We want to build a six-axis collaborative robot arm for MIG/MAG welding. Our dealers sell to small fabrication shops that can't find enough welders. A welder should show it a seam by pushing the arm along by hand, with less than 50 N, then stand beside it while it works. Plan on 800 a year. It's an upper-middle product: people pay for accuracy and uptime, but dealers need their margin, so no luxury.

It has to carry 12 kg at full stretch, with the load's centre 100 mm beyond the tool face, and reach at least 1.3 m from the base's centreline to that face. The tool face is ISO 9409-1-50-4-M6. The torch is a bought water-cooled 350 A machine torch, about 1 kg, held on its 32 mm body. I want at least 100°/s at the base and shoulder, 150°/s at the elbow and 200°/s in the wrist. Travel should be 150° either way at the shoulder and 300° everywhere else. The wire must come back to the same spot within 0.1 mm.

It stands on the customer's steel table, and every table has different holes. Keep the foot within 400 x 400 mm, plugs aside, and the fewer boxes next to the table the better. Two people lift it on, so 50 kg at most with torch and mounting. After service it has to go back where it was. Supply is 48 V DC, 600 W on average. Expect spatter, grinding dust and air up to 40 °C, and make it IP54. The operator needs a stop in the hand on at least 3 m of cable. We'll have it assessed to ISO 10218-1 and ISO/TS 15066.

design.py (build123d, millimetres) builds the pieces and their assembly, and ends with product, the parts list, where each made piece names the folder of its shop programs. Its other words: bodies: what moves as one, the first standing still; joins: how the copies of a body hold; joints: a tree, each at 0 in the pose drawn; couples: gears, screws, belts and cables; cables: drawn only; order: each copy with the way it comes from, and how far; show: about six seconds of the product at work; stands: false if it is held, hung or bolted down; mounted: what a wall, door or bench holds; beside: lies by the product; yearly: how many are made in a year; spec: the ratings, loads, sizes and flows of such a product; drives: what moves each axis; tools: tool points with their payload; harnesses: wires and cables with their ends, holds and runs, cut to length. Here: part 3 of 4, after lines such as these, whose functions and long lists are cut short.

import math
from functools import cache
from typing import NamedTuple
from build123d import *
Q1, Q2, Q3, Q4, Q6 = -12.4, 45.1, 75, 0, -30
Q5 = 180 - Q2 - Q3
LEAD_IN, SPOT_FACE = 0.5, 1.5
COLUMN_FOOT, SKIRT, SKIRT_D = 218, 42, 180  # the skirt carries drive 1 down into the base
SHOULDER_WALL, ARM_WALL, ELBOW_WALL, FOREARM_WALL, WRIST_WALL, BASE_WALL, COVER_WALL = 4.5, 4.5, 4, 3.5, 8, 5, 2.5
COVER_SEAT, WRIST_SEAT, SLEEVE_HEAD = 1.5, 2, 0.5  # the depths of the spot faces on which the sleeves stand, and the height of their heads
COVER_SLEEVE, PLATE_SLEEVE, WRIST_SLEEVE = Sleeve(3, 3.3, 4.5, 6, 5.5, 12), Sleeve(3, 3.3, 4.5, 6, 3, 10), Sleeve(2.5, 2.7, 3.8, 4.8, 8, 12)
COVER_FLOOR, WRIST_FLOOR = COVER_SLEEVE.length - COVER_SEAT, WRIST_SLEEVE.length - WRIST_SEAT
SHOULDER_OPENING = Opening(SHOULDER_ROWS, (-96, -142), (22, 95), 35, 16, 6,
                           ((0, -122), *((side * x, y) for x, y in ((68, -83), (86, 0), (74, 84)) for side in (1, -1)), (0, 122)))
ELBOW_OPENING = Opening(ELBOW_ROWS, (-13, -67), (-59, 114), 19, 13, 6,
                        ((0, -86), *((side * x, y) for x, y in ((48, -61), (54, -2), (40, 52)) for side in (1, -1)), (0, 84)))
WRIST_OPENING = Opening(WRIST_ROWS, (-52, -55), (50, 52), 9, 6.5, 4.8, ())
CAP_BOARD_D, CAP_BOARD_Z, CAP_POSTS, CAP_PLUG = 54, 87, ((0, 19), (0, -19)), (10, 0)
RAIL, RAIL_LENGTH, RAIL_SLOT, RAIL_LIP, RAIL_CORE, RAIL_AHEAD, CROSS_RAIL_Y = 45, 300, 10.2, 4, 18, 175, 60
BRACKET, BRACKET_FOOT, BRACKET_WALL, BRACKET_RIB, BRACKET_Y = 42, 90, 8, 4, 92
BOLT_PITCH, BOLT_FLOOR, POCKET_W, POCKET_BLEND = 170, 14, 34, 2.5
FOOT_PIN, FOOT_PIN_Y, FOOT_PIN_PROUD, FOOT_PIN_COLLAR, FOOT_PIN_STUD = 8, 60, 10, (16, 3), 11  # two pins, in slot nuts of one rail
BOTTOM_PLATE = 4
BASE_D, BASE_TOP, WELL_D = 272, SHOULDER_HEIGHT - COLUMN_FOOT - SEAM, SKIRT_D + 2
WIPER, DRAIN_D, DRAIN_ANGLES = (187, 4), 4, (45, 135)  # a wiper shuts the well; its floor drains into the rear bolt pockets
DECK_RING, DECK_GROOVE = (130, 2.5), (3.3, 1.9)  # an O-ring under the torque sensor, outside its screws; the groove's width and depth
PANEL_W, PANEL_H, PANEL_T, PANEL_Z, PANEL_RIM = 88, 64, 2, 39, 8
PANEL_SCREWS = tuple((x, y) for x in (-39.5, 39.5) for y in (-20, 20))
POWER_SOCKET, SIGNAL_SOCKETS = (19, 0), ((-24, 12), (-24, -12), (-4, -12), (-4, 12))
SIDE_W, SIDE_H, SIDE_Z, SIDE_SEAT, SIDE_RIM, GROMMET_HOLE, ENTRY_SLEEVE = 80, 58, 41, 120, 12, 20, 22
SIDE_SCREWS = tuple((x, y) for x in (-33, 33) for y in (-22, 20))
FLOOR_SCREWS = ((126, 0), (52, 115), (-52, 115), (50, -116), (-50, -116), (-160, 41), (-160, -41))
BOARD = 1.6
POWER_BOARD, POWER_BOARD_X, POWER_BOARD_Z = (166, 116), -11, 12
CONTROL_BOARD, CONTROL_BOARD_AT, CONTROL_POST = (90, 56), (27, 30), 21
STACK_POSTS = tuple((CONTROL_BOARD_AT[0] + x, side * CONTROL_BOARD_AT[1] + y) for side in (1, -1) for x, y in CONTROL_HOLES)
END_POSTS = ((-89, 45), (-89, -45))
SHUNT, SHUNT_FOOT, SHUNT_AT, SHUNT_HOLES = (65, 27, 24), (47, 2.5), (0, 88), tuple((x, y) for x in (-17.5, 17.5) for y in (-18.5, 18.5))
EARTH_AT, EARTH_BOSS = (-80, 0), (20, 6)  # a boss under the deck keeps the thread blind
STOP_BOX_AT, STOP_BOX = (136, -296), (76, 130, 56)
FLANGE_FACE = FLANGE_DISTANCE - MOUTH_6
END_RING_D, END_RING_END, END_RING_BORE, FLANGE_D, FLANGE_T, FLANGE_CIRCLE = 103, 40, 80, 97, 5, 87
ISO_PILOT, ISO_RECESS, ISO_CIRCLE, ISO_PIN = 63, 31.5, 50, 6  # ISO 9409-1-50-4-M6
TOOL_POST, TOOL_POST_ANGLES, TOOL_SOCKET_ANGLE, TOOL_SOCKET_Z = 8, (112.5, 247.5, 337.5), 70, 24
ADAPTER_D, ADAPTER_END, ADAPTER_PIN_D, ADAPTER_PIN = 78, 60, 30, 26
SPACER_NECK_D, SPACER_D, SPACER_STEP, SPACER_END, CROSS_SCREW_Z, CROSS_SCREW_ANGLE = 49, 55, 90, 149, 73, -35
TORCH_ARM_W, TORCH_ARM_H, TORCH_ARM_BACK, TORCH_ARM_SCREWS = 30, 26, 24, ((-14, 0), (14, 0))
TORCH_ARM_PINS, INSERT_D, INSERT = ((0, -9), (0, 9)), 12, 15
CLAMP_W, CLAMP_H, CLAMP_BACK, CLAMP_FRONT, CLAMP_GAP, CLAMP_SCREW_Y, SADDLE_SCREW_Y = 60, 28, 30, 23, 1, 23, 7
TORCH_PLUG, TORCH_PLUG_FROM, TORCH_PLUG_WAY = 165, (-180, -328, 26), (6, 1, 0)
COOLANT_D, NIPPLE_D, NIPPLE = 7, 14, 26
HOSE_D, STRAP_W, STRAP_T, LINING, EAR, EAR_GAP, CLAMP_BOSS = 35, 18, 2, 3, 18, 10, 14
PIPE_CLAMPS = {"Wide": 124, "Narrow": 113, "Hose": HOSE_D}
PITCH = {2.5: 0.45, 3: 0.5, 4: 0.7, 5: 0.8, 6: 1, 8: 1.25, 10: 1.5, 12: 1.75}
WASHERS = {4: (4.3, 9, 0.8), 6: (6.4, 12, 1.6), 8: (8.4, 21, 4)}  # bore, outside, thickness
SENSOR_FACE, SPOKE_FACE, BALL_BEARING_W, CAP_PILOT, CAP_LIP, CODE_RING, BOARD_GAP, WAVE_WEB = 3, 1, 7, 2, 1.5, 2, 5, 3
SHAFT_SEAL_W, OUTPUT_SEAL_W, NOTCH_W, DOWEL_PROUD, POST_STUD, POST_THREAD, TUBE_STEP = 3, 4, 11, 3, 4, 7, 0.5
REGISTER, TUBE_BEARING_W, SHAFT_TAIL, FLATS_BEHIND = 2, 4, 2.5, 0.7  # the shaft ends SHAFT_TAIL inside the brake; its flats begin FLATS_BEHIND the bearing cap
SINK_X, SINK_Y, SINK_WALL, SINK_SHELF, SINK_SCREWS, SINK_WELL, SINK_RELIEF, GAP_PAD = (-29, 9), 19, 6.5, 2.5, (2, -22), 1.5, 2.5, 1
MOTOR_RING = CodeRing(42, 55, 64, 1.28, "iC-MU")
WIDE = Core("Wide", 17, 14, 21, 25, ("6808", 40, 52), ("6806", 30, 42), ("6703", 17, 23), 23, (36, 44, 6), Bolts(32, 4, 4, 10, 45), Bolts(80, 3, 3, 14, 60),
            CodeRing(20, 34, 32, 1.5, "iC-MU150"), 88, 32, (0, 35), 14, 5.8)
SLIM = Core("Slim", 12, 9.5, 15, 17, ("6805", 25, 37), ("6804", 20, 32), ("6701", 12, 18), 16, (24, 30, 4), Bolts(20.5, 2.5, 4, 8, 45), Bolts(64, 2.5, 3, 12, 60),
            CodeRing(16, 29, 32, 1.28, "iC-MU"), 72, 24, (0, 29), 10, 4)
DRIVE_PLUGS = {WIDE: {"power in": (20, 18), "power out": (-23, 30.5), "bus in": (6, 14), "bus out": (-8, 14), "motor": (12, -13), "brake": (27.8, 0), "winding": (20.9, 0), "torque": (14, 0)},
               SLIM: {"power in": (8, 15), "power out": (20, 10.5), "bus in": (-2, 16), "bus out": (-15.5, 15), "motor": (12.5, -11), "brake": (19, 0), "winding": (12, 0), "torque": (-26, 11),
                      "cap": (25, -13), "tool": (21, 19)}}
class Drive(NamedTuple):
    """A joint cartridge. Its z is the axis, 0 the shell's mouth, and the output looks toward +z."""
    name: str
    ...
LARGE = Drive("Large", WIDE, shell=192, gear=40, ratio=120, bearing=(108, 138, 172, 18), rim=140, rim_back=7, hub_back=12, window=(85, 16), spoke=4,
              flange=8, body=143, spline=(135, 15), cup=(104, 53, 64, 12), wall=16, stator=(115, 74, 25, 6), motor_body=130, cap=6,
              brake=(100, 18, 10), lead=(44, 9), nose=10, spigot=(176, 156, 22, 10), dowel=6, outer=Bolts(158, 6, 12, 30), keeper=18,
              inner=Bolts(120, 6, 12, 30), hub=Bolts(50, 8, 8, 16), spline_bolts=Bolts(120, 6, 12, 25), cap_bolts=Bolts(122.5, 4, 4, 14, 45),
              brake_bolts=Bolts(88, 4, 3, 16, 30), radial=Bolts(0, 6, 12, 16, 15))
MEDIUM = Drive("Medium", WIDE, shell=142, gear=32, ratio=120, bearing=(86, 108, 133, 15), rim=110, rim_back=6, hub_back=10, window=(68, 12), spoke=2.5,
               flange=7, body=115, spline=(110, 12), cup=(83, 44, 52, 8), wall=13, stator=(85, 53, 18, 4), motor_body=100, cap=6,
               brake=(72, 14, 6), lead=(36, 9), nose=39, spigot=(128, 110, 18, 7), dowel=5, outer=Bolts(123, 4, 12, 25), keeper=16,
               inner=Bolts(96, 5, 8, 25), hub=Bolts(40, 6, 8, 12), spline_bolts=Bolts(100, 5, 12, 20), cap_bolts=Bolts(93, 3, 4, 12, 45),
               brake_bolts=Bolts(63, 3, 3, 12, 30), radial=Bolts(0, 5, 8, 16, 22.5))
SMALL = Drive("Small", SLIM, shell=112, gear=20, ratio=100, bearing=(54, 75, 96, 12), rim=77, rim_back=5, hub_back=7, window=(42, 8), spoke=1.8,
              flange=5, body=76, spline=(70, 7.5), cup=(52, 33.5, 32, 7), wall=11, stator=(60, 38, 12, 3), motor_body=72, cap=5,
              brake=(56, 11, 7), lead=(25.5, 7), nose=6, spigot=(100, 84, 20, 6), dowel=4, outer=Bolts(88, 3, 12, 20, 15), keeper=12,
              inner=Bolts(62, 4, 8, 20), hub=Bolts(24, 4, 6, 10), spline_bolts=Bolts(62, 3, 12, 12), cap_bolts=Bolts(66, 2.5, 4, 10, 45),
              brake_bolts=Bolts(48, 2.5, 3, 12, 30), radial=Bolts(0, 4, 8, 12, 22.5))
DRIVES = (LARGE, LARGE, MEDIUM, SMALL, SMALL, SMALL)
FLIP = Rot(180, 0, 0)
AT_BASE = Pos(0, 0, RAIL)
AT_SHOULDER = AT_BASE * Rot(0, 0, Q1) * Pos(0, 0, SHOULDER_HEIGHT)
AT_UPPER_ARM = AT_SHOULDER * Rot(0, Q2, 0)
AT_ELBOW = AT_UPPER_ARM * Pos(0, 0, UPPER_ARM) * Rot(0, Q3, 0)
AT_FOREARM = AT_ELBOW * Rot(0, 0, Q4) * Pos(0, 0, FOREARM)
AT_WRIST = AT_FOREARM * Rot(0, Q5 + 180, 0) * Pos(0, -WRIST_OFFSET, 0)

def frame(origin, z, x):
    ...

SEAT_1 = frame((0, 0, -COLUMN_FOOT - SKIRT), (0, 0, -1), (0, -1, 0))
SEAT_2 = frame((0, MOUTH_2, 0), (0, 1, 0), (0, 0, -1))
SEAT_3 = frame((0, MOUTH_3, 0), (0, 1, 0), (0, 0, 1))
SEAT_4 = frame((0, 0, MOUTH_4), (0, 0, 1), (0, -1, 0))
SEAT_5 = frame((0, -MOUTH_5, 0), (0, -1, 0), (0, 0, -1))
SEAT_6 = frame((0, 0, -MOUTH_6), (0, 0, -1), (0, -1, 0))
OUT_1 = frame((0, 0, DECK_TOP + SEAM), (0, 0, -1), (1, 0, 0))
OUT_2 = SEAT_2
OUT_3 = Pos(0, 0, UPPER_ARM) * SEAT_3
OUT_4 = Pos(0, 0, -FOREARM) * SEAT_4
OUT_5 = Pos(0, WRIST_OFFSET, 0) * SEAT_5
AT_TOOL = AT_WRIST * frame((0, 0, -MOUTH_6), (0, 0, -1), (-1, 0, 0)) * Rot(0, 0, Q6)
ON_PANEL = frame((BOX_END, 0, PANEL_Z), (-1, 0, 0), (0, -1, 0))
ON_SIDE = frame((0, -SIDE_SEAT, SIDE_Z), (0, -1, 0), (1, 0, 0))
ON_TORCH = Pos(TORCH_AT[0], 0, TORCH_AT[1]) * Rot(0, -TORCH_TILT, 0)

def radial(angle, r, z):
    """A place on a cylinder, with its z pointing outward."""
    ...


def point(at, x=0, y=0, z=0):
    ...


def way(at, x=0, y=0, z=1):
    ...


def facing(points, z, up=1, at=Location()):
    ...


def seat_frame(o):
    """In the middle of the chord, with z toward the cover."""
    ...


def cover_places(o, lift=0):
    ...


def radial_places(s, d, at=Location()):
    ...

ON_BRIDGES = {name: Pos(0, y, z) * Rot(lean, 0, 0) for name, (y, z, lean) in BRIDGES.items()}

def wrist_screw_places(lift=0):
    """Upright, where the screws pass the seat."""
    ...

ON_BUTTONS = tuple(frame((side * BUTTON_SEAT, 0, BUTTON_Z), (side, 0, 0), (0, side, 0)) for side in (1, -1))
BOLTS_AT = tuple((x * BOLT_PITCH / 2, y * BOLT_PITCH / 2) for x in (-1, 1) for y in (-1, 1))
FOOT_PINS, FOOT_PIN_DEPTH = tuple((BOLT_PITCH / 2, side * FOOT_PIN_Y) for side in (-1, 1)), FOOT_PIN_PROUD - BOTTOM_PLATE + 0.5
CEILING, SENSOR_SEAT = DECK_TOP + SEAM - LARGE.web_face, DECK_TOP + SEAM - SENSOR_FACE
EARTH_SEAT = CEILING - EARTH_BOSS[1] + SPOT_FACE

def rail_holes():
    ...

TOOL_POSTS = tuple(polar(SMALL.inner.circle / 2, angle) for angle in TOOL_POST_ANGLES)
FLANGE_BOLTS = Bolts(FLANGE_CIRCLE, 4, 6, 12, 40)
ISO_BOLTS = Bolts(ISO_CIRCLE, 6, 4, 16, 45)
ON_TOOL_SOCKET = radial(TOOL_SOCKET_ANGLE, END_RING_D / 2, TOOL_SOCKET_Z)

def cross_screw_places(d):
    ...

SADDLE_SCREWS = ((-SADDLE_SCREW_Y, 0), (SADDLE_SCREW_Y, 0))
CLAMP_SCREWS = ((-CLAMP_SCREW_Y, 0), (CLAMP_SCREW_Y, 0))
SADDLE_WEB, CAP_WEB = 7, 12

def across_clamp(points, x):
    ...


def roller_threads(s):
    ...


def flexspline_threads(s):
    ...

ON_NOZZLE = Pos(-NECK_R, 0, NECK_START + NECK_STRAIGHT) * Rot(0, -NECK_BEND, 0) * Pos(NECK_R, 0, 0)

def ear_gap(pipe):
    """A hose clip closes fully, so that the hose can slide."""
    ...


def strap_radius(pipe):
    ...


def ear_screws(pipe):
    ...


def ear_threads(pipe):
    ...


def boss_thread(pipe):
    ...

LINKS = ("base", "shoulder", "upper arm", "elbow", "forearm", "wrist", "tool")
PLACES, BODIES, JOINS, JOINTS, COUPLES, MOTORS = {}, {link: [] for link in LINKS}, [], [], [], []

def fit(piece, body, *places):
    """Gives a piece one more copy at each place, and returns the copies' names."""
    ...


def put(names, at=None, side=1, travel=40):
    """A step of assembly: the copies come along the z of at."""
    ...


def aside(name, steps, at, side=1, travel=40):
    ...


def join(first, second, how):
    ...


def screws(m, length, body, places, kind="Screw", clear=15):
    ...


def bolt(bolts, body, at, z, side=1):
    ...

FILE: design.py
CABLE_BUSHES = {LARGE: "Wide cable bush", MEDIUM: "Long cable bush", SMALL: "Slim cable bush"}
DRIVE_BOARDS = {LARGE: "Wide drive board", MEDIUM: "Elbow drive board", SMALL: "Slim drive board"}


class Cartridge(NamedTuple):
    n: int
    size: Drive
    at: Location
    home: str  # the link that holds it
    out: str  # the link on its output
    out_at: Location
    copies: dict

    board_at = property(lambda d: d.at * Pos(0, 0, d.size.drive_board) * FLIP)


def heat_sink_steps(s, body, at):
    sink, pad = fit(f"{s.name} heat sink", body, at), fit("Gap pad", body, at * Pos(0, 0, s.drive_board))
    join(pad, sink, "glue")
    return [put(sink, at, -1), screws(3, 5 * round((s.cap_back - s.sink_back) / 5 + 1), body, facing(s.sink_screws, s.sink_back + SINK_WELL, -1, at), "Button screw"), put(pad, at, -1)]


def cartridge(n, at, home, out, out_at, angle, limit, speed, torques):
    """Lays out drive n with its joint; returns it and the steps that build it and screw it into its shell."""
    s, rotor_body = DRIVES[n - 1], f"rotor {n}"
    c, size = s.core, s.name
    housing, stator, cap = (fit(f"{size} {name}", home, at) for name in ("motor housing", "stator", "bearing cap"))
    shaft, rotor, wave, disc = (fit(f"{size} {name}", rotor_body, at) for name in ("rotor shaft", "rotor", "wave generator", "brake disc"))
    spline, roller_outer, brake = (fit(f"{size} {name}", home, at) for name in ("circular spline", "roller bearing outer", "brake"))
    cup, roller_inner, sensor, gauges, tube = (fit(f"{size} {name}", out, out_at) for name in ("flexspline", "roller bearing inner", "torque sensor", "gauge ring", "cable tube"))
    front_at, rear_at, hubs_at = (at * Pos(0, 0, z) for z in (s.wall_back, s.rear_bearing, s.brake_back))
    front_outer, front_inner = fit(f"Bearing {c.front[0]} outer", home, front_at), fit(f"Bearing {c.front[0]} inner", rotor_body, front_at)
    rear_outer, rear_inner = fit(f"Bearing {c.rear[0]} outer", home, rear_at), fit(f"Bearing {c.rear[0]} inner", rotor_body, rear_at)
    shaft_seal, output_seal = fit(f"{c.name} shaft seal", home, at * Pos(0, 0, s.seal_back) * FLIP), fit(f"{size} output seal", home, at * Pos(0, 0, -LEAD_IN))
    tube_seal, tail_at = fit(f"{c.name} tube seal", rotor_body, at * Pos(0, 0, s.shaft_front - SHAFT_SEAL_W) * FLIP), hubs_at * Pos(0, 0, SHAFT_TAIL - TUBE_BEARING_W)
    tube_outer, tube_inner = fit(f"Bearing {c.tube_bearing[0]} outer", rotor_body, tail_at), fit(f"Bearing {c.tube_bearing[0]} inner", out, tail_at)
    brake_hub = fit(f"{c.name} brake hub", rotor_body, at * Pos(0, 0, s.cap_back - FLATS_BEHIND))
    potting = fit(f"{size} window potting", out, *(out_at * Rot(0, 0, 90 * k) for k in range(4)))
    dowel = fit(f"Dowel {s.dowel}x10", out, *facing(s.dowel_at, SENSOR_FACE + DOWEL_PROUD - 10, at=out_at))
    motor_hub, motor_ring = (fit(f"{c.name} motor {name}", rotor_body, hubs_at) for name in ("encoder hub", "code ring"))
    joint_hub, joint_ring = (fit(f"{c.name} joint {name}", out, hubs_at) for name in ("encoder hub", "code ring"))
    board_at = at * Pos(0, 0, s.drive_board) * FLIP
    reader, board = fit(f"{c.name} encoder board", home, at * Pos(0, 0, s.encoder_board) * FLIP), fit(DRIVE_BOARDS[s], home, board_at)
    grommet, bush = fit(f"{c.name} grommet", home, board_at), fit(CABLE_BUSHES[s], out, out_at)
    lead_bush = fit(f"{c.name} lead bush", home, at * Pos(s.lead[0], 0, s.cap_back))
    for first, second, how in ((stator, housing, "glue"), (rotor, shaft, "glue"), (front_outer, housing, "glue"), (front_inner, shaft, "press"), (rear_inner, shaft, "press"),
                               (rear_outer, cap, "glue"), (shaft_seal, housing, "press"), (gauges, sensor, "glue"), (tube, sensor, "glue"), (dowel, sensor, "press"),
                               (motor_hub, shaft, "glue"), (motor_ring, motor_hub, "glue"), (joint_hub, tube, "glue"), (joint_ring, joint_hub, "glue"),
                               (tube_seal, shaft, "press"), (tube_outer, motor_hub, "glue"), (tube_inner, tube, "glue"), (brake_hub, shaft, "glue"), (potting, sensor, "glue"),
                               (grommet, board, "snap"), (bush, tube, "press"), (lead_bush, cap, "press"), (output_seal, BODIES[home], "press")):
        join(first, second, how)
    # Both bearings are pressed on the shaft by their inner rings. The rotor then slides in on a mandrel, through the stator, into seats with play.
    steps = [put(housing), put(stator, at, -1, 60),
             *aside(f"rotor {n}", [put(shaft), put(front_inner + front_outer, at), put(rotor, at, -1, 80), put(rear_inner + rear_outer, at, -1, 50), put(tube_seal, at)], at, -1, 90),
             put(cap, at, -1), put(lead_bush, at, -1), bolt(s.cap_bolts, home, at, s.cap_back, -1), put(shaft_seal, at, 1, 60),
             put(wave, at, 1, 60), bolt(c.wave, rotor_body, at, s.shaft_front + WAVE_WEB),
             put(spline + cup, at, 1, 70),  # both splines go on in mesh, while the shaft turns slowly, so that the wave generator enters them last
             bolt(s.spline_bolts, home, at, s.gear_back + s.spline[1]), put(fit(f"{size} friction shim", out, out_at), at),
             put(roller_outer + roller_inner, at), bolt(s.keepers, home, at, s.outer_seat),
             *aside(f"sensor {n}", [put(sensor), {"put": potting, "in_place": "poured"}, put(gauges, at), put(dowel, at), put(tube, at, -1), put(bush, at)], at, 1, 170),
             bolt(s.hub, out, out_at, s.hub_seat), put(brake_hub, at, -1), put(brake + disc, at, -1), bolt(s.brake_bolts, home, at, s.cap_back - s.brake[2], -1),
             put(motor_hub, at, -1), put(motor_ring, at, -1), put(tube_outer + tube_inner, at, -1), put(joint_hub, at, -1), put(joint_ring, at, -1),
             put(fit(f"Post M{c.posts.m}x{s.post}", home, *facing(c.posts.at, s.cap_back, -1, at)), at, -1), put(reader, at, -1), *(heat_sink_steps(s, home, at) if c is WIDE else ()),
             put(fit(f"Board spacer M{c.posts.m}", home, *facing(c.posts.at, s.drive_board, at=at)), at, -1), put(board, at, -1), put(grommet, at, -1),
             bolt(c.posts, home, at, s.drive_board - BOARD, -1)]
    steps = [*aside(f"drive {n}", steps, at, 1, 190), bolt(s.outer, home, at, s.outer_seat), put(output_seal, at)]

    JOINTS.append({"name": f"axis {n}", "type": "hinge", "on": LINKS[n - 1], "moves": LINKS[n], "at": point(at), "axis": way(at, z=1 if out == LINKS[n] else -1),
                   "range": [round(-limit - angle, 1), round(limit - angle, 1)]})
    JOINTS.append({"name": rotor_body, "type": "hinge", "on": home, "moves": rotor_body, "at": point(front_at), "axis": way(at)})
    COUPLES.append({"follows": rotor_body, "drive": f"axis {n}", "ratio": -s.ratio, "between": wave + cup, "unit": True})
    MOTORS.append({"joint": f"axis {n}", "by": stator + rotor, "rated": torques[0], "peak": torques[1], "speed": speed, "brake": True})
    copies = dict(stator=stator[0], brake=brake[0], gauges=gauges[0], board=board[0], grommet=grommet[0], bush=bush[0], last=steps[0]["steps"][-1]["put"][0])
    return Cartridge(n, s, at, home, out, out_at, copies), steps


def output_screws(d):
    return bolt(d.size.inner, d.out, d.out_at, d.size.web_face)


def washered_screws(d):
    """Where a casting is screwed straight to a drive's output."""
    bolts, seat = d.size.inner, d.size.web_face - SPOT_FACE
    return [put(fit(f"Washer M{bolts.m}", d.out, *facing(bolts.at, seat, at=d.out_at)), d.out_at, travel=10), bolt(bolts, d.out, d.out_at, seat + WASHERS[bolts.m][2])]


def output_flange(d):
    return [put(fit(f"{d.size.name} output flange", d.out, d.out_at), d.at), output_screws(d)]


def collar_screws(d):
    """The radial screws that hold a link on its output flange, and the band over them."""
    s = d.size
    band = fit(f"{s.name} seam band", d.out, d.out_at * Rot(0, 0, 90))
    join(band, BODIES[d.out], "glue")
    return [*(screws(s.radial.m, s.radial.length, d.out, [at], "Flat screw") for at in radial_places(s, s.band_seat - 1, d.out_at)), {"put": band, "in_place": "wound"}]  # rolled, sprung open and laid round


def sleeved(sleeve, cover, body, places, kind="Screw"):
    """Two steps: the sleeves are pressed into a cover, and its screws go through them."""
    names = fit(sleeve.name, body, *places)
    join(names, cover, "press")
    return put(names, places[0], travel=60), screws(sleeve.m, sleeve.screw, body, [at * Pos(0, 0, SLEEVE_HEAD) for at in places], kind)


def close(name, o, body, at):
    at = at * seat_frame(o)
    cover = fit(f"{name} cover", body, at)
    sleeves, cover_screws = sleeved(COVER_SLEEVE, cover, body, [at * p for p in cover_places(o, COVER_FLOOR)])
    return [put(fit(f"{name} gasket", body, at), at), *aside(f"{body} cover", [put(cover), sleeves], at, 1, 90), cover_screws]


def strap(size, body, at, boss):
    at = at if boss else at * Rot(0, 0, 180)
    half, lining = fit(f"{size} clamp {'top' if boss else 'bottom'}", body, at), fit(f"{size} clamp lining", body, at)
    if size != "Hose":
        join(lining, BODIES[body], "clamp")
    return half, lining, at * Rot(0, 90, 0)


def standoff(k, size, body, at, rod):
    """A pipe clamp on a link, a rod, and the clip for the hose; returns the clip's place and the steps."""
    pipe, outward = PIPE_CLAMPS[size], at * Rot(0, 90, 0)
    foot = strap_radius(pipe) + 2
    clip = at * Pos(foot + rod + 2 + strap_radius(HOSE_D), 0, 0) * Rot(0, 0, 180)
    halves = []
    for name, place in ((size, at), ("Hose", clip)):
        halves.append([])
        for boss in (True, False):
            half, lining, side = strap(name, body, place, boss)
            halves[-1] += aside(f"{name.lower()} clamp {k} {'top' if boss else 'bottom'}", [put(half), put(lining, side, -1, 80)], side, -1 if boss and name == "Hose" else 1, 90)
        gap = ear_gap(PIPE_CLAMPS[name])
        halves[-1].append(screws(5, 10 + gap, body, [place * p for p in across_clamp(ear_screws(PIPE_CLAMPS[name]), gap / 2 + STRAP_T)], "Button screw"))
    nuts = [put(fit("Nut M8", body, outward * Pos(0, 0, z)), outward, 1, rod) for z in (foot - 2 + CLAMP_BOSS, foot + rod + 2 - CLAMP_BOSS - 6.8)]
    return clip, [*halves[0], put(fit(f"Rod M8x{rod}", body, outward * Pos(0, 0, foot + rod)), outward), *nuts, *halves[1]]


base, shoulder, upper_arm, elbow, forearm, wrist, end_ring = (fit(piece, link, at) for piece, link, at in zip(
    ("Base", "Shoulder housing", "Upper arm", "Elbow housing", "Forearm", "Wrist housing", "End ring"), LINKS,
    (AT_BASE, AT_SHOULDER, AT_UPPER_ARM, AT_ELBOW, AT_FOREARM, AT_WRIST, AT_TOOL)))
# Torques: the motor's rated and peak torque x the ratio x 0.8; in the shut elbow, axis 3 uses five sixths of its motor's.
# The ranges are the arm's own; on a table the controller stops axis 2 short of table brackets, rails and table top.
D1, drive_1 = cartridge(1, AT_SHOULDER * SEAT_1, "shoulder", "base", AT_BASE * OUT_1, Q1, 360, 120, (380, 700))

D2, drive_2 = cartridge(2, AT_SHOULDER * SEAT_2, "shoulder", "upper arm", AT_UPPER_ARM * OUT_2, Q2, 170, 120, (380, 700))
D3, drive_3 = cartridge(3, AT_ELBOW * SEAT_3, "elbow", "upper arm", AT_UPPER_ARM * OUT_3, -Q3, 360, 180, (144, 360))
D4, drive_4 = cartridge(4, AT_ELBOW * SEAT_4, "elbow", "forearm", AT_FOREARM * OUT_4, Q4, 360, 234, (44, 105))
D5, drive_5 = cartridge(5, AT_FOREARM * SEAT_5, "forearm", "wrist", AT_WRIST * OUT_5, -Q5, 360, 240, (44, 105))
D6, drive_6 = cartridge(6, AT_WRIST * SEAT_6, "wrist", "tool", AT_TOOL, Q6, 360, 240, (44, 105))

AT_POWER_BOARD = AT_BASE * Pos(POWER_BOARD_X, 0, POWER_BOARD_Z)
CONTROL_Z = POWER_BOARD_Z + BOARD + CONTROL_POST
AT_TASK_BOARD, AT_SAFETY_BOARD = (AT_BASE * Pos(CONTROL_BOARD_AT[0], side * CONTROL_BOARD_AT[1], CONTROL_Z) for side in (1, -1))
AT_SHUNT, AT_PANEL, AT_SIDE = AT_BASE * Pos(*SHUNT_AT, BOTTOM_PLATE), AT_BASE * ON_PANEL, AT_BASE * ON_SIDE
AT_STOP_BOX = Pos(*STOP_BOX_AT) * Rot(0, 0, -14)
AT_TOOL_BOARD, AT_CAP_BOARD = AT_TOOL * Pos(0, 0, SMALL.web_face + TOOL_POST), AT_WRIST * Pos(0, 0, CAP_BOARD_Z)
AT_TORCH, AT_TORCH_PLUG = AT_TOOL * ON_TORCH, frame(TORCH_PLUG_FROM, TORCH_PLUG_WAY, (0, 0, 1))
AT_NIPPLES = tuple(frame((-176, y, NIPPLE_D / 2), (-1, 0, 0), (0, 1, 0)) for y in (-125, -235))


def controller_steps():
    posts = facing(STACK_POSTS + END_POSTS, BOTTOM_PLATE, at=AT_BASE)
    steps = [put(fit("Bottom plate", "base", AT_BASE)), put(fit("Braking resistor", "base", AT_SHUNT), AT_BASE), screws(4, 6, "base", facing(SHUNT_HOLES, SHUNT_FOOT[1], at=AT_SHUNT)),
             put(fit("Post M3x8", "base", *posts), AT_BASE), put(fit("Power board", "base", AT_POWER_BOARD), AT_BASE),
             screws(3, 6, "base", facing(END_POSTS, POWER_BOARD_Z + BOARD, at=AT_BASE)),
             put(fit(f"Post M3x{CONTROL_POST}", "base", *facing(STACK_POSTS, POWER_BOARD_Z + BOARD, at=AT_BASE)), AT_BASE),
             put(fit("Task board", "base", AT_TASK_BOARD) + fit("Safety board", "base", AT_SAFETY_BOARD), AT_BASE),
             screws(3, 6, "base", facing(STACK_POSTS, CONTROL_Z + BOARD, at=AT_BASE))]
    return [*aside("controller", steps, AT_BASE, -1, 60), screws(4, 12, "base", facing(FLOOR_SCREWS, 0.22, -1, AT_BASE), "Flat screw")]


def panel_steps():
    sockets = fit("Power socket", "base", *facing([POWER_SOCKET], PANEL_T, at=AT_PANEL)) + fit("Signal socket", "base", *facing(SIGNAL_SOCKETS, PANEL_T, at=AT_PANEL))
    nuts = fit("Lock nut M20", "base", *facing([POWER_SOCKET], 0, -1, AT_PANEL)) + fit("Lock nut M12", "base", *facing(SIGNAL_SOCKETS, 0, -1, AT_PANEL))
    plate, grommet = fit("Side plate", "base", AT_SIDE), fit("Entry grommet", "base", AT_SIDE * Pos(0, -3, 12))
    sleeves, plate_screws = sleeved(PLATE_SLEEVE, plate, "base", facing(SIDE_SCREWS, PLATE_SLEEVE.length, at=AT_SIDE), "Button screw")
    entry = [put(plate), sleeves, put(grommet, AT_SIDE), put(fit("Lock nut M20", "base", AT_SIDE * Pos(0, -3, 12 - COVER_WALL) * FLIP), AT_SIDE, -1)]
    return [*aside("panel", [put(fit("Connector panel", "base", AT_PANEL)), put(sockets, AT_PANEL), put(nuts, AT_PANEL, -1)], AT_PANEL),
            screws(3, 8, "base", facing(PANEL_SCREWS, PANEL_T, at=AT_PANEL), "Button screw"), screws(5, 10, "base", facing([EARTH_AT], EARTH_SEAT - 1, -1, AT_BASE)),
            *aside("entry", entry, AT_SIDE), plate_screws]


def rail_steps():
    rails = [Rot(0, 0, turn) * frame((-BOLT_PITCH / 2, -RAIL_AHEAD, RAIL / 2), (0, 1, 0), (-1, 0, 0)) for turn in (0, 180)]
    steps = [put(fit("Rail", "base", *rails))]
    for half in (Location(), Rot(0, 0, 180)):
        cross = half * frame(((RAIL - BOLT_PITCH) / 2, -CROSS_RAIL_Y, RAIL / 2), (1, 0, 0), (0, 1, 0))
        steps.append(put(fit("Cross rail", "base", cross), AT_BASE, 1, 50))
        for side in (1, -1):
            at = half * Pos(side * (BOLT_PITCH + RAIL) / 2, -BRACKET_Y) * Rot(0, 0, 90 - 90 * side)
            steps += [put(fit("Slot nut M8", "base", at * radial(0, -RAIL_LIP, RAIL / 2)), half * Rot(90, 0, 0), 1, 130),
                      put(fit("Table bracket", "base", at), at, 1, 50), screws(8, 20, "base", [at * radial(0, BRACKET_WALL, RAIL / 2)], clear=BRACKET_FOOT)]
    steps += [screws(8, 45, "base", [at * p * Pos(0, 0, (RAIL_CORE - RAIL) / 2) for p in rail_holes().places]) for at in rails]
    steps += [put(fit("Slot nut M8", "base", *facing([p for p in spots if p[1] * side > 0], -RAIL_LIP, at=AT_BASE)), rails[0], side, 130) for spots in (FOOT_PINS, BOLTS_AT) for side in (1, -1)]
    return [*steps, put(fit("Locating pin", "base", *facing(FOOT_PINS, 0, at=AT_BASE)), AT_BASE)]


def base_steps():
    wiper, o_ring = fit("Base wiper", "base", AT_BASE * Pos(0, 0, BASE_TOP)), fit("Deck O-ring", "base", AT_BASE * Pos(0, 0, SENSOR_SEAT - DECK_GROOVE[1] / 2))
    join(wiper, base, "press")
    return [*aside("base", [put(base), put(o_ring, AT_BASE, 1, 60), put(wiper, AT_BASE)], D1.at, 1, 60), *washered_screws(D1)]


def pocketed(piece, x, y, z):
    """It goes into its pocket from the side, then down."""
    return {"put": fit(piece, "base", AT_BASE * Pos(x, y, BOLT_FLOOR - SPOT_FACE + z)), "path": [[0, 0, 40], [2 * x, 2 * y, 0]]}


def wrist_cover_steps():
    cover, cap, light, lid = (fit(piece, "wrist", AT_WRIST) for piece in ("Wrist cover", "Grip cap", "Light ring", "Cap lid"))
    buttons = fit("Button", "wrist", *(AT_WRIST * at for at in ON_BUTTONS))
    join(light + buttons, cap, "glue")
    join(lid, light, "glue")
    sleeves, cover_screws = sleeved(WRIST_SLEEVE, cover, "wrist", [AT_WRIST * at for at in wrist_screw_places(WRIST_FLOOR)])
    steps = [put(cover), sleeves, put(fit("Cap board", "wrist", AT_CAP_BOARD), AT_WRIST), put(cap, AT_WRIST),
             put(fit("Tapping screw", "wrist", *facing(CAP_POSTS, CAP_BOARD_Z - COVER_WALL, -1, AT_WRIST)), AT_WRIST, -1),
             *(put([name], AT_WRIST * at) for name, at in zip(buttons, ON_BUTTONS)), put(light, AT_WRIST), put(lid, AT_WRIST)]
    return [put(fit("Wrist gasket", "wrist", AT_WRIST * seat_frame(WRIST_OPENING)), AT_WRIST, 1, 120), *aside("wrist cover", steps, AT_WRIST, 1, 120), cover_screws]


def flange_steps():
    board, grommet = fit("Tool board", "tool", AT_TOOL_BOARD), fit("Slim grommet", "tool", AT_TOOL_BOARD)
    join(grommet, board, "snap")
    return [put(end_ring, AT_TOOL), output_screws(D6), put(fit("Post M3x8", "tool", *facing(TOOL_POSTS, SMALL.web_face, at=AT_TOOL)), AT_TOOL),
            put(board, AT_TOOL), put(grommet, AT_TOOL), screws(3, 6, "tool", facing(TOOL_POSTS, BOARD, at=AT_TOOL_BOARD)),
            put(fit("Tool socket", "tool", AT_TOOL * ON_TOOL_SOCKET), AT_TOOL * ON_TOOL_SOCKET), put(fit("Tool flange", "tool", AT_TOOL), AT_TOOL),
            screws(4, FLANGE_BOLTS.length, "tool", facing(FLANGE_BOLTS.at, END_RING_END, at=AT_TOOL), "Flat screw")]


def torch_steps():
    across = AT_TORCH * Rot(0, 90, 0)
    pin, saddle, cap = fit("Dowel 6x10", "tool", AT_TOOL * Pos(ISO_CIRCLE / 2, 0, FLANGE_FACE - 5)), fit("Clamp saddle", "tool", AT_TORCH), fit("Clamp cap", "tool", AT_TORCH)
    torch = [fit(piece, "tool", AT_TORCH)[0] for piece in ("Torch body", "Torch handle", "Torch neck")] + [fit(piece, "tool", AT_TORCH * ON_NOZZLE)[0] for piece in ("Torch tip", "Gas nozzle")]
    arm_pins = fit("Dowel 6x20", "tool", *facing(TORCH_ARM_PINS, SPACER_END - 10, at=AT_TOOL))
    join(pin, ["Tool flange-1"], "press")
    join(arm_pins, ["Torch spacer-1"], "press")
    join(saddle + cap, torch, "clamp")
    return [put(pin, AT_TOOL), put(fit("Torch adapter", "tool", AT_TOOL), AT_TOOL), bolt(ISO_BOLTS, "tool", AT_TOOL, ADAPTER_END - 7), put(fit("Torch spacer", "tool", AT_TOOL), AT_TOOL),
            *(screws(6, 20, "tool", [AT_TOOL * at], "Flat screw") for at in cross_screw_places(SPACER_NECK_D - 0.96)),
            put(fit("Thread insert", "tool", *facing(TORCH_ARM_SCREWS, SPACER_END, at=AT_TOOL)), AT_TOOL), put(arm_pins, AT_TOOL),
            put(fit("Torch arm", "tool", AT_TOOL), AT_TOOL), screws(8, 40, "tool", facing(TORCH_ARM_SCREWS, SPACER_END + TORCH_ARM_H, at=AT_TOOL)),
            put(saddle, across), screws(5, 16, "tool", [AT_TORCH * at for at in across_clamp(SADDLE_SCREWS, SADDLE_WEB - CLAMP_BACK)]),
            put(torch, across), put(cap, across), screws(5, 25, "tool", [AT_TORCH * at for at in across_clamp(CLAMP_SCREWS, CAP_WEB)])]


CLIP_1, standoff_1 = standoff(1, "Wide", "upper arm", AT_UPPER_ARM * Pos(0, 204, 243) * Rot(6.2, 0, 180), 90)
CLIP_2, standoff_2 = standoff(2, "Narrow", "upper arm", AT_UPPER_ARM * Pos(0, 180, 612) * Rot(1, 0, 180), 100)
CLIP_3, standoff_3 = standoff(3, "Narrow", "elbow", AT_ELBOW * Pos(0, 0, 200) * Rot(0, 0, 180), 190)
FOOT = [put(shoulder), *drive_1, *drive_2, *output_flange(D2), *base_steps(), *panel_steps(), *controller_steps()]
ORDER = [*rail_steps(), *aside("foot", FOOT, AT_BASE), *(pocketed(piece, x, y, z) for piece, z in (("Washer M8", 0), ("Screw M8x25", WASHERS[8][2])) for x, y in BOLTS_AT),
         put(upper_arm, D2.at), *collar_screws(D2),
         *aside("elbow", [put(elbow), put(fit("Red ring", "elbow", D4.at), D4.at), *drive_3, *output_flange(D3), *drive_4, *output_flange(D4)], D3.at, -1), *collar_screws(D3),
         put(forearm, D4.at), *collar_screws(D4), *drive_5, put(wrist, D5.at), *washered_screws(D5), *drive_6, *flange_steps(),
         *close("Shoulder", SHOULDER_OPENING, "shoulder", AT_SHOULDER), *close("Elbow", ELBOW_OPENING, "elbow", AT_ELBOW), *wrist_cover_steps(),
         *torch_steps(), put(fit("Torch plug", "base", AT_TORCH_PLUG), AT_TORCH_PLUG), put(fit("Coolant nipple", "base", *AT_NIPPLES), AT_BASE),
         *standoff_1, *standoff_2, *standoff_3, put(fit("Power plug", "base", *facing([POWER_SOCKET], PANEL_T, at=AT_PANEL)), AT_PANEL),
         put(fit("Stop box", "base", AT_STOP_BOX) + [fit(piece, "base", AT_STOP_BOX * Pos(0, -28, STOP_BOX[2] + 2))[0] for piece in ("Stop collar", "Stop button")], AT_BASE)]
join(["Red ring-1"], elbow, "glue")

# ---------------------------------------------------------------- parts list
# Screws of the drives and links are class 12.9; those of foot (12 kN each) and torch mount (8 kN) and the rods are 8.8. The gears get their grease.
# Thread locker goes only on joints of metal to metal. Screws through plastics go in dry: those of the covers, which have a nylon patch, against their sleeves with 0.6 Nm (M3) and 0.4 Nm (M2.5), the tapping screws with 0.3 Nm.
# Non-setting sealant lies under bottom plate, panel, side plate, grip cap and tool flange, and in the links' collars; it is no piece here
# Each arm also comes with a 48 V battery that frees the brakes, and with a label on the stop box that says to prop up the arm first; they are no pieces here either
# Gears, motors, roller bearings and brakes have usual outer sizes, with mounting holes and register to the arm maker's order
SILVER, BARE, STEEL, BLACK_RUBBER = "#c9cacd paint", "aluminium", "steel", "black rubber"
CAST, BAR, SHEET = "aluminium A356", "aluminium 6061-T6", "aluminium 5052-H32"
PIECES = {}


def made(material, finish, *names, **more):
    PIECES.update({name: {"folder": name.lower().replace(" ", "_"), "material": material, "finish": finish, **more} for name in names})


def bought(name, sold_as, finish=STEEL, grams=None, **more):
    PIECES[name] = {"bought": sold_as, "finish": finish, **({"grams": grams} if grams else {}), **more}


def female(h):
    return [{"male": False, "d": h.d, "pitch": h.pitch, "from": point(at), "to": point(at, z=-h.depth)} for at in h.places]


def thread(male, d, pitch, z0, z1):
    return {"male": male, "d": d, "pitch": pitch, "from": [0, 0, z0], "to": [0, 0, z1]}


made(CAST, SILVER, "Base", "Shoulder housing", "Upper arm", "Elbow housing", "Forearm", "Wrist housing")
made("PC-ABS", SILVER, "Shoulder cover", "Elbow cover", "Wrist cover", "Side plate")
made("PC-ABS", "#5c5e63 plastic", "Grip cap", "Cap lid")
made("PC", "#a9dcc8 plastic", "Light ring")
made("rubber NBR", BLACK_RUBBER, "Button")
made("foam", "grey rubber", "Shoulder gasket", "Elbow gasket", "Wrist gasket")
made(SHEET, BARE, "Bottom plate", "Connector panel")
made(SHEET, SILVER, "Large seam band", "Medium seam band", flexible=True)
made("stainless steel 304", "chrome", "Small seam band", flexible=True)
made(BAR, "#c8202c paint", "Red ring")
made(BAR, BARE, "End ring", "Torch adapter", "Torch arm", "Clamp saddle", "Clamp cap")
made("aluminium 6063-T6", BARE, "Rail", "Cross rail")
made("steel C45", "blackened steel", "Tool flange")
made("phenolic laminate", "black plastic", "Torch spacer")
made(BAR, BARE, "Large heat sink", "Medium heat sink", "Table bracket")
# Motor rating, brake torque, and the grams of: circular spline, flexspline, wave generator, outer ring, inner ring, stator, rotor, brake, disc.
CATALOGUE = {LARGE: ("4 Nm to 1900 rpm, 2400 rpm at most", 8, (650, 320, 580, 1150, 800, 1150, 480, 620, 35)),
             MEDIUM: ("1.8 Nm 3600 rpm", 3, (360, 170, 300, 500, 350, 520, 150, 260, 20)),
             SMALL: ("0.55 Nm 4000 rpm", 0.7, (100, 55, 85, 235, 175, 170, 50, 130, 10))}
for s, (rating, holds, grams) in CATALOGUE.items():
    made(BAR, BARE, *(f"{s.name} {name}" for name in ("motor housing", "bearing cap", "output flange")))
    made("stainless steel 420", STEEL, f"{s.name} cable tube")
    made("alloy steel 42CrMo4", STEEL, f"{s.name} rotor shaft", f"{s.name} torque sensor")
    gear, rollers = f"strain wave reducer, cup set size {s.gear}, {s.ratio}:1", "crossed roller bearing with mounting holes {0} x {2} x {3}".format(*s.bearing)
    motor, brake_name = f"frameless servo motor {s.stator[0]} x {s.stator[2]}, 48 V {rating}, with NTC", f"spring-applied holding brake 48 V {holds} Nm"
    for (name, sold_as, finish), g in zip((("circular spline", gear, STEEL), ("flexspline", gear, STEEL), ("wave generator", gear, STEEL), ("roller bearing outer", rollers, STEEL),
                                           ("roller bearing inner", rollers, STEEL), ("stator", motor, "copper"), ("rotor", motor, "blackened steel"),
                                           ("brake", brake_name, "zinc steel"), ("brake disc", brake_name, "dark grey plastic")), grams):
        bought(f"{s.name} {name}", sold_as, finish, g)
    PIECES[f"{s.name} flexspline"]["threads"] = female(flexspline_threads(s))
    PIECES[f"{s.name} roller bearing inner"]["threads"] = female(roller_threads(s))
    bought(f"{s.core.name} lead bush", f"silicone sleeve grommet {s.lead[1] - 2} x {s.lead[1]} x {s.cap + CAP_PILOT}", "grey rubber", material="silicone")
    bought(f"{s.name} output seal", f"rotary shaft seal NBR {s.rim} x {s.bearing[2]} x {OUTPUT_SEAL_W}, to order", BLACK_RUBBER, material="rubber NBR")
    bought(f"{s.name} friction shim", f"diamond-coated friction shim for gear size {s.gear}", material="spring steel")
    bought(f"{s.name} gauge ring", f"two strain gauge full bridges, each with a 24-bit converter that sends unasked, with its own address, counter and CRC, RS-485, 5 V, on a foil ring {s.window[0]}", "#c98a2b plastic", 2)
    bought(f"{s.name} window potting", f"grease-proof fluorosilicone potting resin, poured {s.hub_back / 2:g} deep", "grey rubber", material="silicone")
    bought(CABLE_BUSHES[s], f"rubber cable grommet, push-in, {s.core.bundle} x {s.core.tube_bore}, with a sleeve of {s.nose}", BLACK_RUBBER, material="rubber")
for c in (WIDE, SLIM):
    made(BAR, BARE, f"{c.name} motor encoder hub", f"{c.name} joint encoder hub")
    made("FR4", "green plastic", f"{c.name} drive board", f"{c.name} encoder board")
    for number, bore, outside in (c.front, c.rear):
        for name in ("inner", "outer"):
            bought(f"Bearing {number} {name}", f"ball bearing {number}-2RS C3 {bore} x {outside} x {BALL_BEARING_W}", material="bearing steel 100Cr6")
    for name in ("inner", "outer"):
        bought(f"Bearing {c.tube_bearing[0]} {name}", "thin ball bearing {}-2RS {} x {} x {}".format(*c.tube_bearing, TUBE_BEARING_W), material="bearing steel 100Cr6")
    for name, size in (("motor", MOTOR_RING), ("joint", c.joint_ring)):
        bought(f"{c.name} {name} code ring", "magnetic nonius code ring {} x {}, {} pole pairs, poles {} wide, for the {}".format(*size), "dark grey plastic", 3)
    bought(f"{c.name} brake hub", f"square rotor hub {c.square[0]} for a holding brake, hardened", "blackened steel", material="steel C45")
    bought(f"{c.name} tube seal", f"rotary shaft seal NBR {c.tube} x {c.tube_seal} x {SHAFT_SEAL_W}", BLACK_RUBBER, material="rubber NBR")
    bought(f"{c.name} shaft seal", f"rotary shaft seal NBR {c.front[1]} x {c.front[2] - 4} x {SHAFT_SEAL_W}", BLACK_RUBBER, material="rubber NBR")
    bought(f"{c.name} grommet", f"rubber grommet {c.bundle} x {c.grommet} x {BOARD}", BLACK_RUBBER, material="rubber")
made("FR4", "green plastic", "Elbow drive board", "Power board", "Task board", "Safety board", "Tool board", "Cap board")
STANDARDS = {"Screw": "ISO4762", "Flat screw": "ISO10642", "Button screw": "ISO7380", "Dowel": "ISO2338", "Rod": "ROD", "Nut": "ISO4032", "Washer": "ISO7089"}
for name in PLACES:
    kind, _, size = name.rpartition(" ")
    if kind in STANDARDS:
        PIECES[name] = {"bought": f"{STANDARDS[kind]} {size}"}
    elif kind == "Post":
        m, length = map(float, size[1:].split("x"))
        bought(name, f"brass hexagon standoff {size}, male-female", "brass", material="brass C360",
               threads=[thread(True, m, PITCH[m], 0, -POST_STUD), thread(False, m, PITCH[m], length, length - POST_THREAD)])
    elif kind == "Board spacer":
        bought(name, f"brass spacer sleeve {size} x {BOARD_GAP}", "brass", material="brass C360")
bought("Washer M8", "heavy washer DIN 7349 8.4 x 21 x 4", material="steel C45")
bought("Thread insert", f"steel thread insert M8 in M{INSERT_D} x {INSERT}", material="steel C45", threads=[thread(True, INSERT_D, PITCH[INSERT_D], 0, -INSERT), thread(False, 8, PITCH[8], 0, -INSERT)])
for sleeve in (COVER_SLEEVE, PLATE_SLEEVE, WRIST_SLEEVE):
    bought(sleeve.name, "headed compression limiter for M{}, knurled brass, {} x {} / {} x {}".format(*sleeve), "brass", material="brass C360")
bought("Locating pin", f"locating pin {FOOT_PIN} g6 with collar and M8 stud, hardened", material="steel C45", threads=[thread(True, 8, PITCH[8], 0, -FOOT_PIN_STUD)])
bought("Base wiper", "wiper seal NBR in a steel case {} x {} x {}, to order".format(SKIRT_D, *WIPER), BLACK_RUBBER, material="rubber NBR")
bought("Deck O-ring", "ORING {}x{}".format(*DECK_RING), BLACK_RUBBER, material="rubber NBR")
bought("Gap pad", "self-adhesive insulating thermal pad, 3 W/mK", "grey rubber", material="silicone")
PIECES["Tapping screw"] = {"bought": "TAPPING 2.9x13"}
for size, pipe in PIPE_CLAMPS.items():
    sold_as = f"rubber-lined pipe clip {pipe} with M8 boss"
    bought(f"{size} clamp top", sold_as, "zinc steel", material="steel DC01", threads=female(boss_thread(pipe)))
    bought(f"{size} clamp bottom", sold_as, "zinc steel", material="steel DC01", threads=female(ear_threads(pipe)))
    bought(f"{size} clamp lining", sold_as, BLACK_RUBBER, material="rubber EPDM")
for name, finish, g in (("Torch body", STEEL, 280), ("Torch handle", "#303033 plastic", 260), ("Torch neck", "brass", 230), ("Torch tip", "brass", 90), ("Gas nozzle", "copper", 70)):
    bought(name, "water-cooled MIG/MAG machine torch 350 A with bent neck", finish, g)
bought("Slot nut M8", "T-slot nut M8 with guide step, slot 10", "zinc steel", material="steel C45", threads=[thread(False, 8, PITCH[8], 3.5, -7)])
bought("Torch plug", "Euro central connector with kink protector, for a MIG/MAG torch", "#303033 plastic", 240)
bought("Coolant nipple", "quick-coupling plug DN5 for a coolant hose", "brass", material="brass C360")
bought("Power socket", "M23 panel socket, 6 poles 30 A, M20 mounting", "chrome", 55, threads=[thread(True, 20, 1.5, 0, -12), thread(True, 23, 1, 6, 18)])
bought("Power plug", "M23 cable plug, 6 poles 30 A", "chrome", 95, threads=[thread(False, 23, 1, 6, 18)])
bought("Signal socket", "M12 panel socket", "chrome", 14, threads=[thread(True, 12, 1, 0, -10)])
bought("Tool socket", "M8 panel socket, 8 poles", "chrome", 6, threads=[thread(True, 8, 1, 0, -9)])
bought("Lock nut M20", "brass lock nut M20x1.5", "chrome", material="brass C360", threads=[thread(False, 20, 1.5, 0, 4)])
bought("Lock nut M12", "brass lock nut M12x1", "chrome", material="brass C360", threads=[thread(False, 12, 1, 0, 3)])
bought("Entry grommet", "clamping cable gland M20 with flat head and bend sleeve, for 6 mm cable", "black plastic", material="PA6", threads=[thread(True, GROMMET_HOLE, 1.5, 0, -8)])
bought("Braking resistor", "aluminium-housed resistor 1.5 ohm 100 W", "#c9a23a paint", 115)
bought("Stop box", "hand-held stop box, two-channel emergency stop 24 V, with hold-to-run brake release key", "#77797c plastic", 210)
bought("Stop collar", PIECES["Stop box"]["bought"], "#f2c230 plastic", 5)
bought("Stop button", PIECES["Stop box"]["bought"], "#d8262e plastic", 25)

# ---------------------------------------------------------------- wiring
# 48 V, 12.5 A on average: M23 socket -> power board (30 A fuse) -> cut-off switches A and B in series -> drive boards 1 to 6 in a chain -> tool board.
# The controller shares out 19 A without end, which is axis 2 at its rating, and of that 9.5 A to the wrist: 65% of each fuse.
# The chain is three PTFE wires of 1 mm2 a pole (31 A) or two silicone of 1.5 (37 A); behind the 15 A fuse at the outlet of drive 3 one AWG16 (15.6 A) or three AWG22 (15.8 A); behind the tool's 2 A fuse one AWG22.
# Power board: 24 V 1 A, of which 5 V 1 A is made for the task and safety boards; an isolated 24 V 0.5 A for the inputs and outputs;
# its chopper burns up to 1800 W at 52.5 V in the braking resistor.
# Each drive board: 12 V for the gates, 5 V for encoders and torque sensor, 3.3 V for its controller. J5: the bridge to the motor (15, 11 or 4.5 A, at the peak
# 27, 28 or 11 A); J6: the brake; J7: the torque sensor; J8: the encoders and the monitor; J9: the winding's thermistor; on drive 6, J10: the cap's lights and buttons, J11: the tool.
# The stop button or the guard opens both inputs of the safety board. At once it drops both relays, which cut the four outputs and open the welder's stop circuits.
# The drives brake for 0.3 s, then it drops SAFE_A and SAFE_B; either alone cuts every gate supply and brake coil. Encoders, sensors and tool stay on.
# If a line doesn't follow, or a joint's controller and its monitor disagree, it opens the cut-off switches as well.
# The stop box's release key puts 48 V on +FREE: with the bridges dead, one joint at a time then gives way to a hand. If the supply is lost, a 48 V battery on the M23 socket feeds it.
HARNESSES = []
TORQUE_LEAD, STOP_LEAD, GUARD_LEAD = "+5V GND TORQUE_A TORQUE_B", "TEST_A STOP_A TEST_B STOP_B START RESET KEY_FEED FREE_KEY", "TEST_A GUARD_A PENDANT_A ENABLE_A TEST_B GUARD_B PENDANT_B ENABLE_B"
FIELD_LEAD, TASK_LINK = "+FIELD FIELD_0V IN1 IN2 IN3 IN4 OUT1 OUT2 OUT3 OUT4", "+5V GND BUS_A BUS_B CAN_H CAN_L SEEN1 SEEN2 SEEN3 SEEN4 SET1 SET2 SET3 SET4"
SAFETY_LINK = "+5V GND +24V CAN_H CAN_L ON_A ON_B RUN_A RUN_B ON_SLOW LINE_A LINE_B VOLTS MIDDLE CHOPPING"
RELAY_LINK, STOP_OUTPUT = "BUS_A BUS_B WELD_A WELD_B FALLEN_A FALLEN_B ON_FREE GND", "STOP_A1 STOP_A2 STOP_B1 STOP_B2"
BUS_WIRES = (("BUS_A", "twisted pair white"), ("BUS_B", "twisted pair blue"), ("CAN_H", "twisted pair yellow"), ("CAN_L", "twisted pair green"))
SAFE_WIRES = (("SAFE_A", "orange"), ("SAFE_B", "grey"))
TORQUE_WIRES = tuple(zip(TORQUE_LEAD.split(), ("red", "black", "twisted pair violet", "twisted pair brown")))
# Wires a pole, size and insulation. The thin triples bear a joint's twist; before a board's plug each is spliced to a tail that the contact takes.
ARM_TRIPLE, ARM_TAIL, WRIST_TRIPLE, WRIST_TAIL = (3, "1 mm2", "PTFE"), (2, "1.5 mm2", "silicone"), (3, "AWG22", "PTFE"), (1, "AWG16", "PTFE")
POWER_WIRES = {1: (ARM_TRIPLE, 19), 2: (ARM_TAIL, 19), 3: (ARM_TRIPLE, 19), 4: (WRIST_TAIL, 9.5),  # to each drive, and to the tool, with their amps
               5: (WRIST_TRIPLE, 9.5), 6: (WRIST_TRIPLE, 6), 7: ((1, "AWG22", "PTFE"), 0.6)}
# Over a drive's board: the splice's place, its way, and the length from there to the grommet.
SPLICES = {(WIDE, "in"): ((42, 12, 23), (-1, -0.2, 0), 62), (WIDE, "out"): ((12, 12, 24), (-0.6, -0.8, 0), 35), (SLIM, "out"): ((9, 5, 31), (-0.9, -0.45, 0), 37)}
MOTOR_WIRES = {LARGE: ("AWG16", 15, (36, 50, 42), 65), MEDIUM: ("AWG16", 11, (32, 58, 36), 55),  # size, amps; lengths to the fork, the plug and the thermistor's plug; of the brake's leads
               SMALL: ("AWG22", 4.5, (31, 53, 46), 55)}
TAILS = {WIDE: {"power in": 42, "power out": 40, "bus in": 32, "bus out": 34, "torque": 32}, SLIM: {"power out": 20, "tool": 48, "bus out": 35, "torque": 40}}
TUBE_SLACK = {WIDE: 17, SLIM: 11}


def harness(name, after, ends, runs, wires=(), **more):
    HARNESSES.append({"name": name, "after": after, "ends": ends, "runs": runs, "wires": list(wires), **more})


def plug(board, ref, **more):
    return {"board": board, "ref": ref, **more}


def end(copy, by, at, **more):
    """The wires leave along the z of at, side by side along its x."""
    return {"on": copy, "by": by, "at": point(at), "out": way(at), "row": way(at, 1, 0, 0), **more}


def hold(copy, at):
    return {**({"by": copy} if copy else {}), "at": point(at), "along": way(at)}


def taped(copy, at):
    return {**hold("tape", at), "on": copy}


def tied(bridge):
    return {"tie": "Upper arm-1", **hold(None, AT_UPPER_ARM * bridge * Pos(0, -4, 0)), "after": "Upper arm-1"}


def splice(body, at, spot, along, **more):
    return {"by": "splice", "body": body, "at": point(at, *spot), "along": way(at, *along), **THREADED, **more}


def led(at, *points):
    return [point(at, *p) for p in points]


def pin_to_pin(a, b, size, rows, amps=0.1, insulation="PTFE"):
    return [[net, f"{a}.{k}", f"{b}.{k}", f"{size} {insulation} {colour}", amps] for k, (net, colour) in enumerate(rows, 1)]


def power_wires(a, b, kind, amps, plus="+48V"):
    count, size, insulation = kind
    return [wire for _ in range(count) for wire in pin_to_pin(a, b, size + " flex", (("GND", "black"), (plus, "red")), round(amps / count, 1), insulation)]


def coloured(nets):
    return zip(nets.split(), "red black white blue yellow green brown orange grey violet pink white blue yellow green".split())


def chain_wires(n, ends):
    """Power, both buses, the SAFE lines and the feed that frees the brakes, into drive n."""
    plus = {1: "DRIVES>+48V", 4: "WRIST>+48V", 7: "+TOOL>+48V"}.get(n, "+48V")
    first, last = (f"splice {side}" if f"splice {side}" in ends else f"power {side}" for side in ("out", "in"))
    power = power_wires(first if n < 7 else "tool", last, *POWER_WIRES[n], plus)
    signals = [*pin_to_pin("bus out", "bus in", "AWG28 flex", BUS_WIRES + SAFE_WIRES), ["+FREE", "bus out.7", "bus in.7", "AWG28 flex PTFE pink", 0.5]]
    return power + (signals if n < 7 else signals[:len(BUS_WIRES)])


def inlet(d, **more):
    return {"power in": plug(d.copies["board"], "J1", **more), "bus in": plug(d.copies["board"], "J3", **more)}


def outlet(d, **more):
    name, ref = ("power out", "J2") if d.n < 6 else ("tool", "J11")
    return {name: plug(d.copies["board"], ref, keyed="red sleeve", **more), "bus out": plug(d.copies["board"], "J4", keyed="red sleeve", **more)}

def motor_and_brake(d):
    s, at, x = d.size, d.board_at, max(d.size.lead[0], MOTOR_RING.outside / 2 + 5)
    size, amps, (trunk, phases, sensor), brake_length = MOTOR_WIRES[s]
    over = ((x + 3, -4, 11), (50, -11, 10), (46, -16, 5)) if s.core is WIDE else ((x - 4, -4, 19), (19, -11, 25))
    ends = {"motor": end(d.copies["stator"], "lead", d.at * frame((s.lead[0], 0, s.stack_back - s.stator[3]), (0, 0, -1), (0, 1, 0)), pitch=s.lead[1] / 8),
            "plug": plug(d.copies["board"], "J5", **THREADED), "winding": plug(d.copies["board"], "J9", **THREADED)}
    runs = [["motor", trunk + s.cap, *led(at, (s.lead[0], 0, -s.post - 5), (x, 0, -12)), "fork"], ["fork", phases, *led(at, *over), "plug"],
            ["fork", sensor, *led(at, (x - 3, -4, 13), (DRIVE_PLUGS[s.core]["winding"][0] + 5, -3, 17)), "winding"]]
    thermistor = [[net, f"motor.{k + 3}", f"winding.{k}", "AWG30 PTFE twisted pair white", 0.01] for k, net in enumerate(("WINDING", "GND"), 1)]
    harness(f"Motor {d.n}", d.copies["last"], ends, runs, pin_to_pin("motor", "plug", size, zip("UVW", ("brown", "black", "grey")), amps) + thermistor,
            holds={"fork": hold(None, at * Pos(x, -1, 0))})
    exit_at = d.at * radial(-14, s.brake[0] / 2, s.cap_back - s.brake[1] / 2) * Rot(0, 0, 90)
    harness(f"Brake {d.n}", d.copies["last"], {"brake": end(d.copies["brake"], "lead", exit_at), "plug": plug(d.copies["board"], "J6")},
            [["brake", brake_length, *led(at, (x + 4, 3.5, -6), (x + 2, 3.5, 8), (x - 4, 2, 15)), "plug"]], pin_to_pin("brake", "plug", "AWG26", coloured("+COIL BRAKE"), 0.25))


def joint_harness(d, n, far, runs, gauge_lead, holds=None):
    """Power and buses for drive n pass the hollow axis of drive d with its torque sensor's lead. far and runs: what lies beyond.
    They are loose, fine-stranded and without a jacket, and the grips lie so far apart that a turn each way stays within the thickest wire's rating."""
    s, at, (near, side) = d.size, d.board_at, (inlet, "in") if n == d.n else (outlet, "out")
    tails, grip = {**near(d, **THREADED), "torque": plug(d.copies["board"], "J7", **THREADED)}, SPOKE_FACE + 2 + s.nose
    ends = {**tails, **far, "gauges": end(d.copies["gauges"], "lead", d.out_at * frame((s.window[0] / 2 - 1, 0, SPOKE_FACE + 1.6), (0, 0, 1), (0, 1, 0)))}
    holds = {"grommet": hold(d.copies["grommet"], at * Pos(0, 0, BOARD / 2)), "bush": hold(d.copies["bush"], d.out_at * Pos(0, 0, grip)), **(holds or {})}
    runs = [*runs, ["grommet", round(grip - s.drive_board + TUBE_SLACK[s.core]), "bush"], ["bush", gauge_lead, *led(d.out_at, (s.window[0] / 4, 0, grip + 6)), "gauges"]]
    for name in tails:
        x, y = DRIVE_PLUGS[s.core][name]
        if "power" in name:
            spot, along, length = SPLICES[s.core, side]
            ends[f"splice {side}"] = splice(d.home, at, spot, along)
            runs.append([name, TAILS[s.core][name], *(led(at, (x + 42, y - 6, 14)) if s.core is WIDE else ()), f"splice {side}", length, *led(at, (1, 1, 14)), "grommet"])
        else:
            runs.append([name, TAILS[s.core][name], *led(at, (x / 2, y / 2, 16)), "grommet"])
    wires = chain_wires(n, ends)
    if "pair" in far:
        for k, wire in enumerate(wires, 1):
            wire[1 if side == "in" else 2] = f"pair.{k}"
    for tag, plus in (("out", "DRIVES" if n == 1 else "+48V"), ("in", "+48V")):
        if f"splice {tag}" in ends:
            wires += power_wires(f"power {tag}", f"splice {tag}", ARM_TAIL if s.core is WIDE else WRIST_TAIL, POWER_WIRES[n][1], plus)
    harness(f"Joint {d.n}", d.copies["last"], ends, runs, wires + pin_to_pin("gauges", "torque", "AWG30 flex", TORQUE_WIRES), holds=holds)


def jumpers(name, a, b, power, bus, tape):
    """From one drive to the next in the same housing."""
    ends = {**outlet(a), **inlet(b)}
    wires = chain_wires(b.n, ends)
    for kind, run, holds in (("power", power, {}), ("bus", bus, {"tape": taped(f"{name} housing-1", tape)})):
        some = [wire for wire in wires if kind in wire[1]]
        harness(f"{name} {kind}", f"@drive {b.n}", {key: e for key, e in ends.items() if kind in key}, [{"via": [f"{kind} out", *run, f"{kind} in"], "cover": "twisted"}], some, holds=holds)


def inline_pair(mate, side):
    """Mini-Fit Plus, with its high-current contacts; it stands just over the upper tie, inside the elbow's mouth."""
    at = AT_UPPER_ARM * ON_BRIDGES["upper"] * Pos(0, -4, 55 + 12 * side)
    return {"pair": {"by": "Mini-Fit 2x7", "amps": 13, "body": "upper arm", "at": point(at), "out": way(at, z=side), "row": way(at, 1, 0, 0), "mates": f"Joint {mate}.pair"}}


THREADED = {"fitted_in_place": True}
for d in (D1, D2, D3, D4, D5, D6):
    motor_and_brake(d)
# The leads to the controller are long enough to plug them in with the bottom plate held 120 off.
joint_harness(D1, 1, {"power out": plug("Power board-1", "J2", keyed="male, where the other two are female"), "bus out": plug("Power board-1", "J6", keyed="yellow sleeve"),
                      "splice out": splice("base", AT_BASE, (-37, 38, 64), (0, -1, 0))},
              [{"via": ["bush", 165, *led(AT_BASE, (3, 2, 62), (28, 18, 54), (25, 50, 54), (-15, 64, 60)), "splice out"], "cover": "braid"}, ["splice out", 42, "power out"],
               {"via": ["bush", 215, *led(AT_BASE, (-12, -6, 63), (-60, -18, 60), (-95, -4, 52), (-70, 8, 44), (-38, -2, 36)), "bus out"], "cover": "braid"}], 62)
jumpers("Shoulder", D1, D2, [125, *led(AT_SHOULDER, (26, -45, -90), (22, -72, -78), (14, -56, -68))], [110, *led(AT_SHOULDER, (45, 28, -72)), "tape", 150, *led(AT_SHOULDER, (68, -45, -38), (25, -66, 2))],
        AT_SHOULDER * frame((90.2, 0, -60), (0, -1, 0), (1, 0, 0)))
# The loops behind both bushes let the upper arm hang 160 off while a hand closes the lower tie through its mouth, and the elbow 100 off while the plug is closed.
# Between the lower and the upper tie the harness is drawn straight in a stiff conduit, clear of the wall.
joint_harness(D2, 3, inline_pair(3, -1), [{"via": ["bush", 350, *led(AT_UPPER_ARM, (-10, 165, -12), (-42, 188, -30), (-10, 212, -45), (36, 215, -10), (22, 240, 55)), "lower"], "cover": "braid"},
                                          {"via": ["lower", 508, "upper"], "cover": "conduit 8"}, {"via": ["upper", 32, "pair"], "cover": "braid"}], 62,
              {name: tied(at) for name, at in ON_BRIDGES.items()})
joint_harness(D3, 3, inline_pair(2, 1), [{"via": ["bush", 180, *led(AT_UPPER_ARM, (4, 168, 770), (-10, 172, 800), (-40, 178, 786), (-24, 194, 756)), "pair"], "cover": "braid"}], 78)
jumpers("Elbow", D3, D4, [100, *led(AT_ELBOW, (-24, -33, 55), (-8, -24, 85))], [140, *led(AT_ELBOW, (-16, -43, -12), (-36, -32, 25)), "tape", 80, *led(AT_ELBOW, (-35, -4, 100))],
        AT_ELBOW * frame((-54.5, -12, 75), (0, 0, 1), (1, 0, 0)))
joint_harness(D4, 5, {**inlet(D5), "splice in": splice(D5.home, D5.board_at, (36, 17, 22), (-1, 0.1, 0.3))},
              [{"via": ["bush", 285, *led(AT_FOREARM, (15, -15, -240), (-20, 20, -160)), "fork"], "cover": "braid"}, ["fork", 25, "splice in", 34, *led(D5.board_at, (18, 18, 28)), "power in"],
               ["fork", 75, *led(D5.board_at, (25, 24, 17), (6, 22, 17)), "bus in"]], 35, {"fork": hold(None, D5.board_at * frame((60, 15, 19), (1, 0, 0), (0, 1, 0)))})
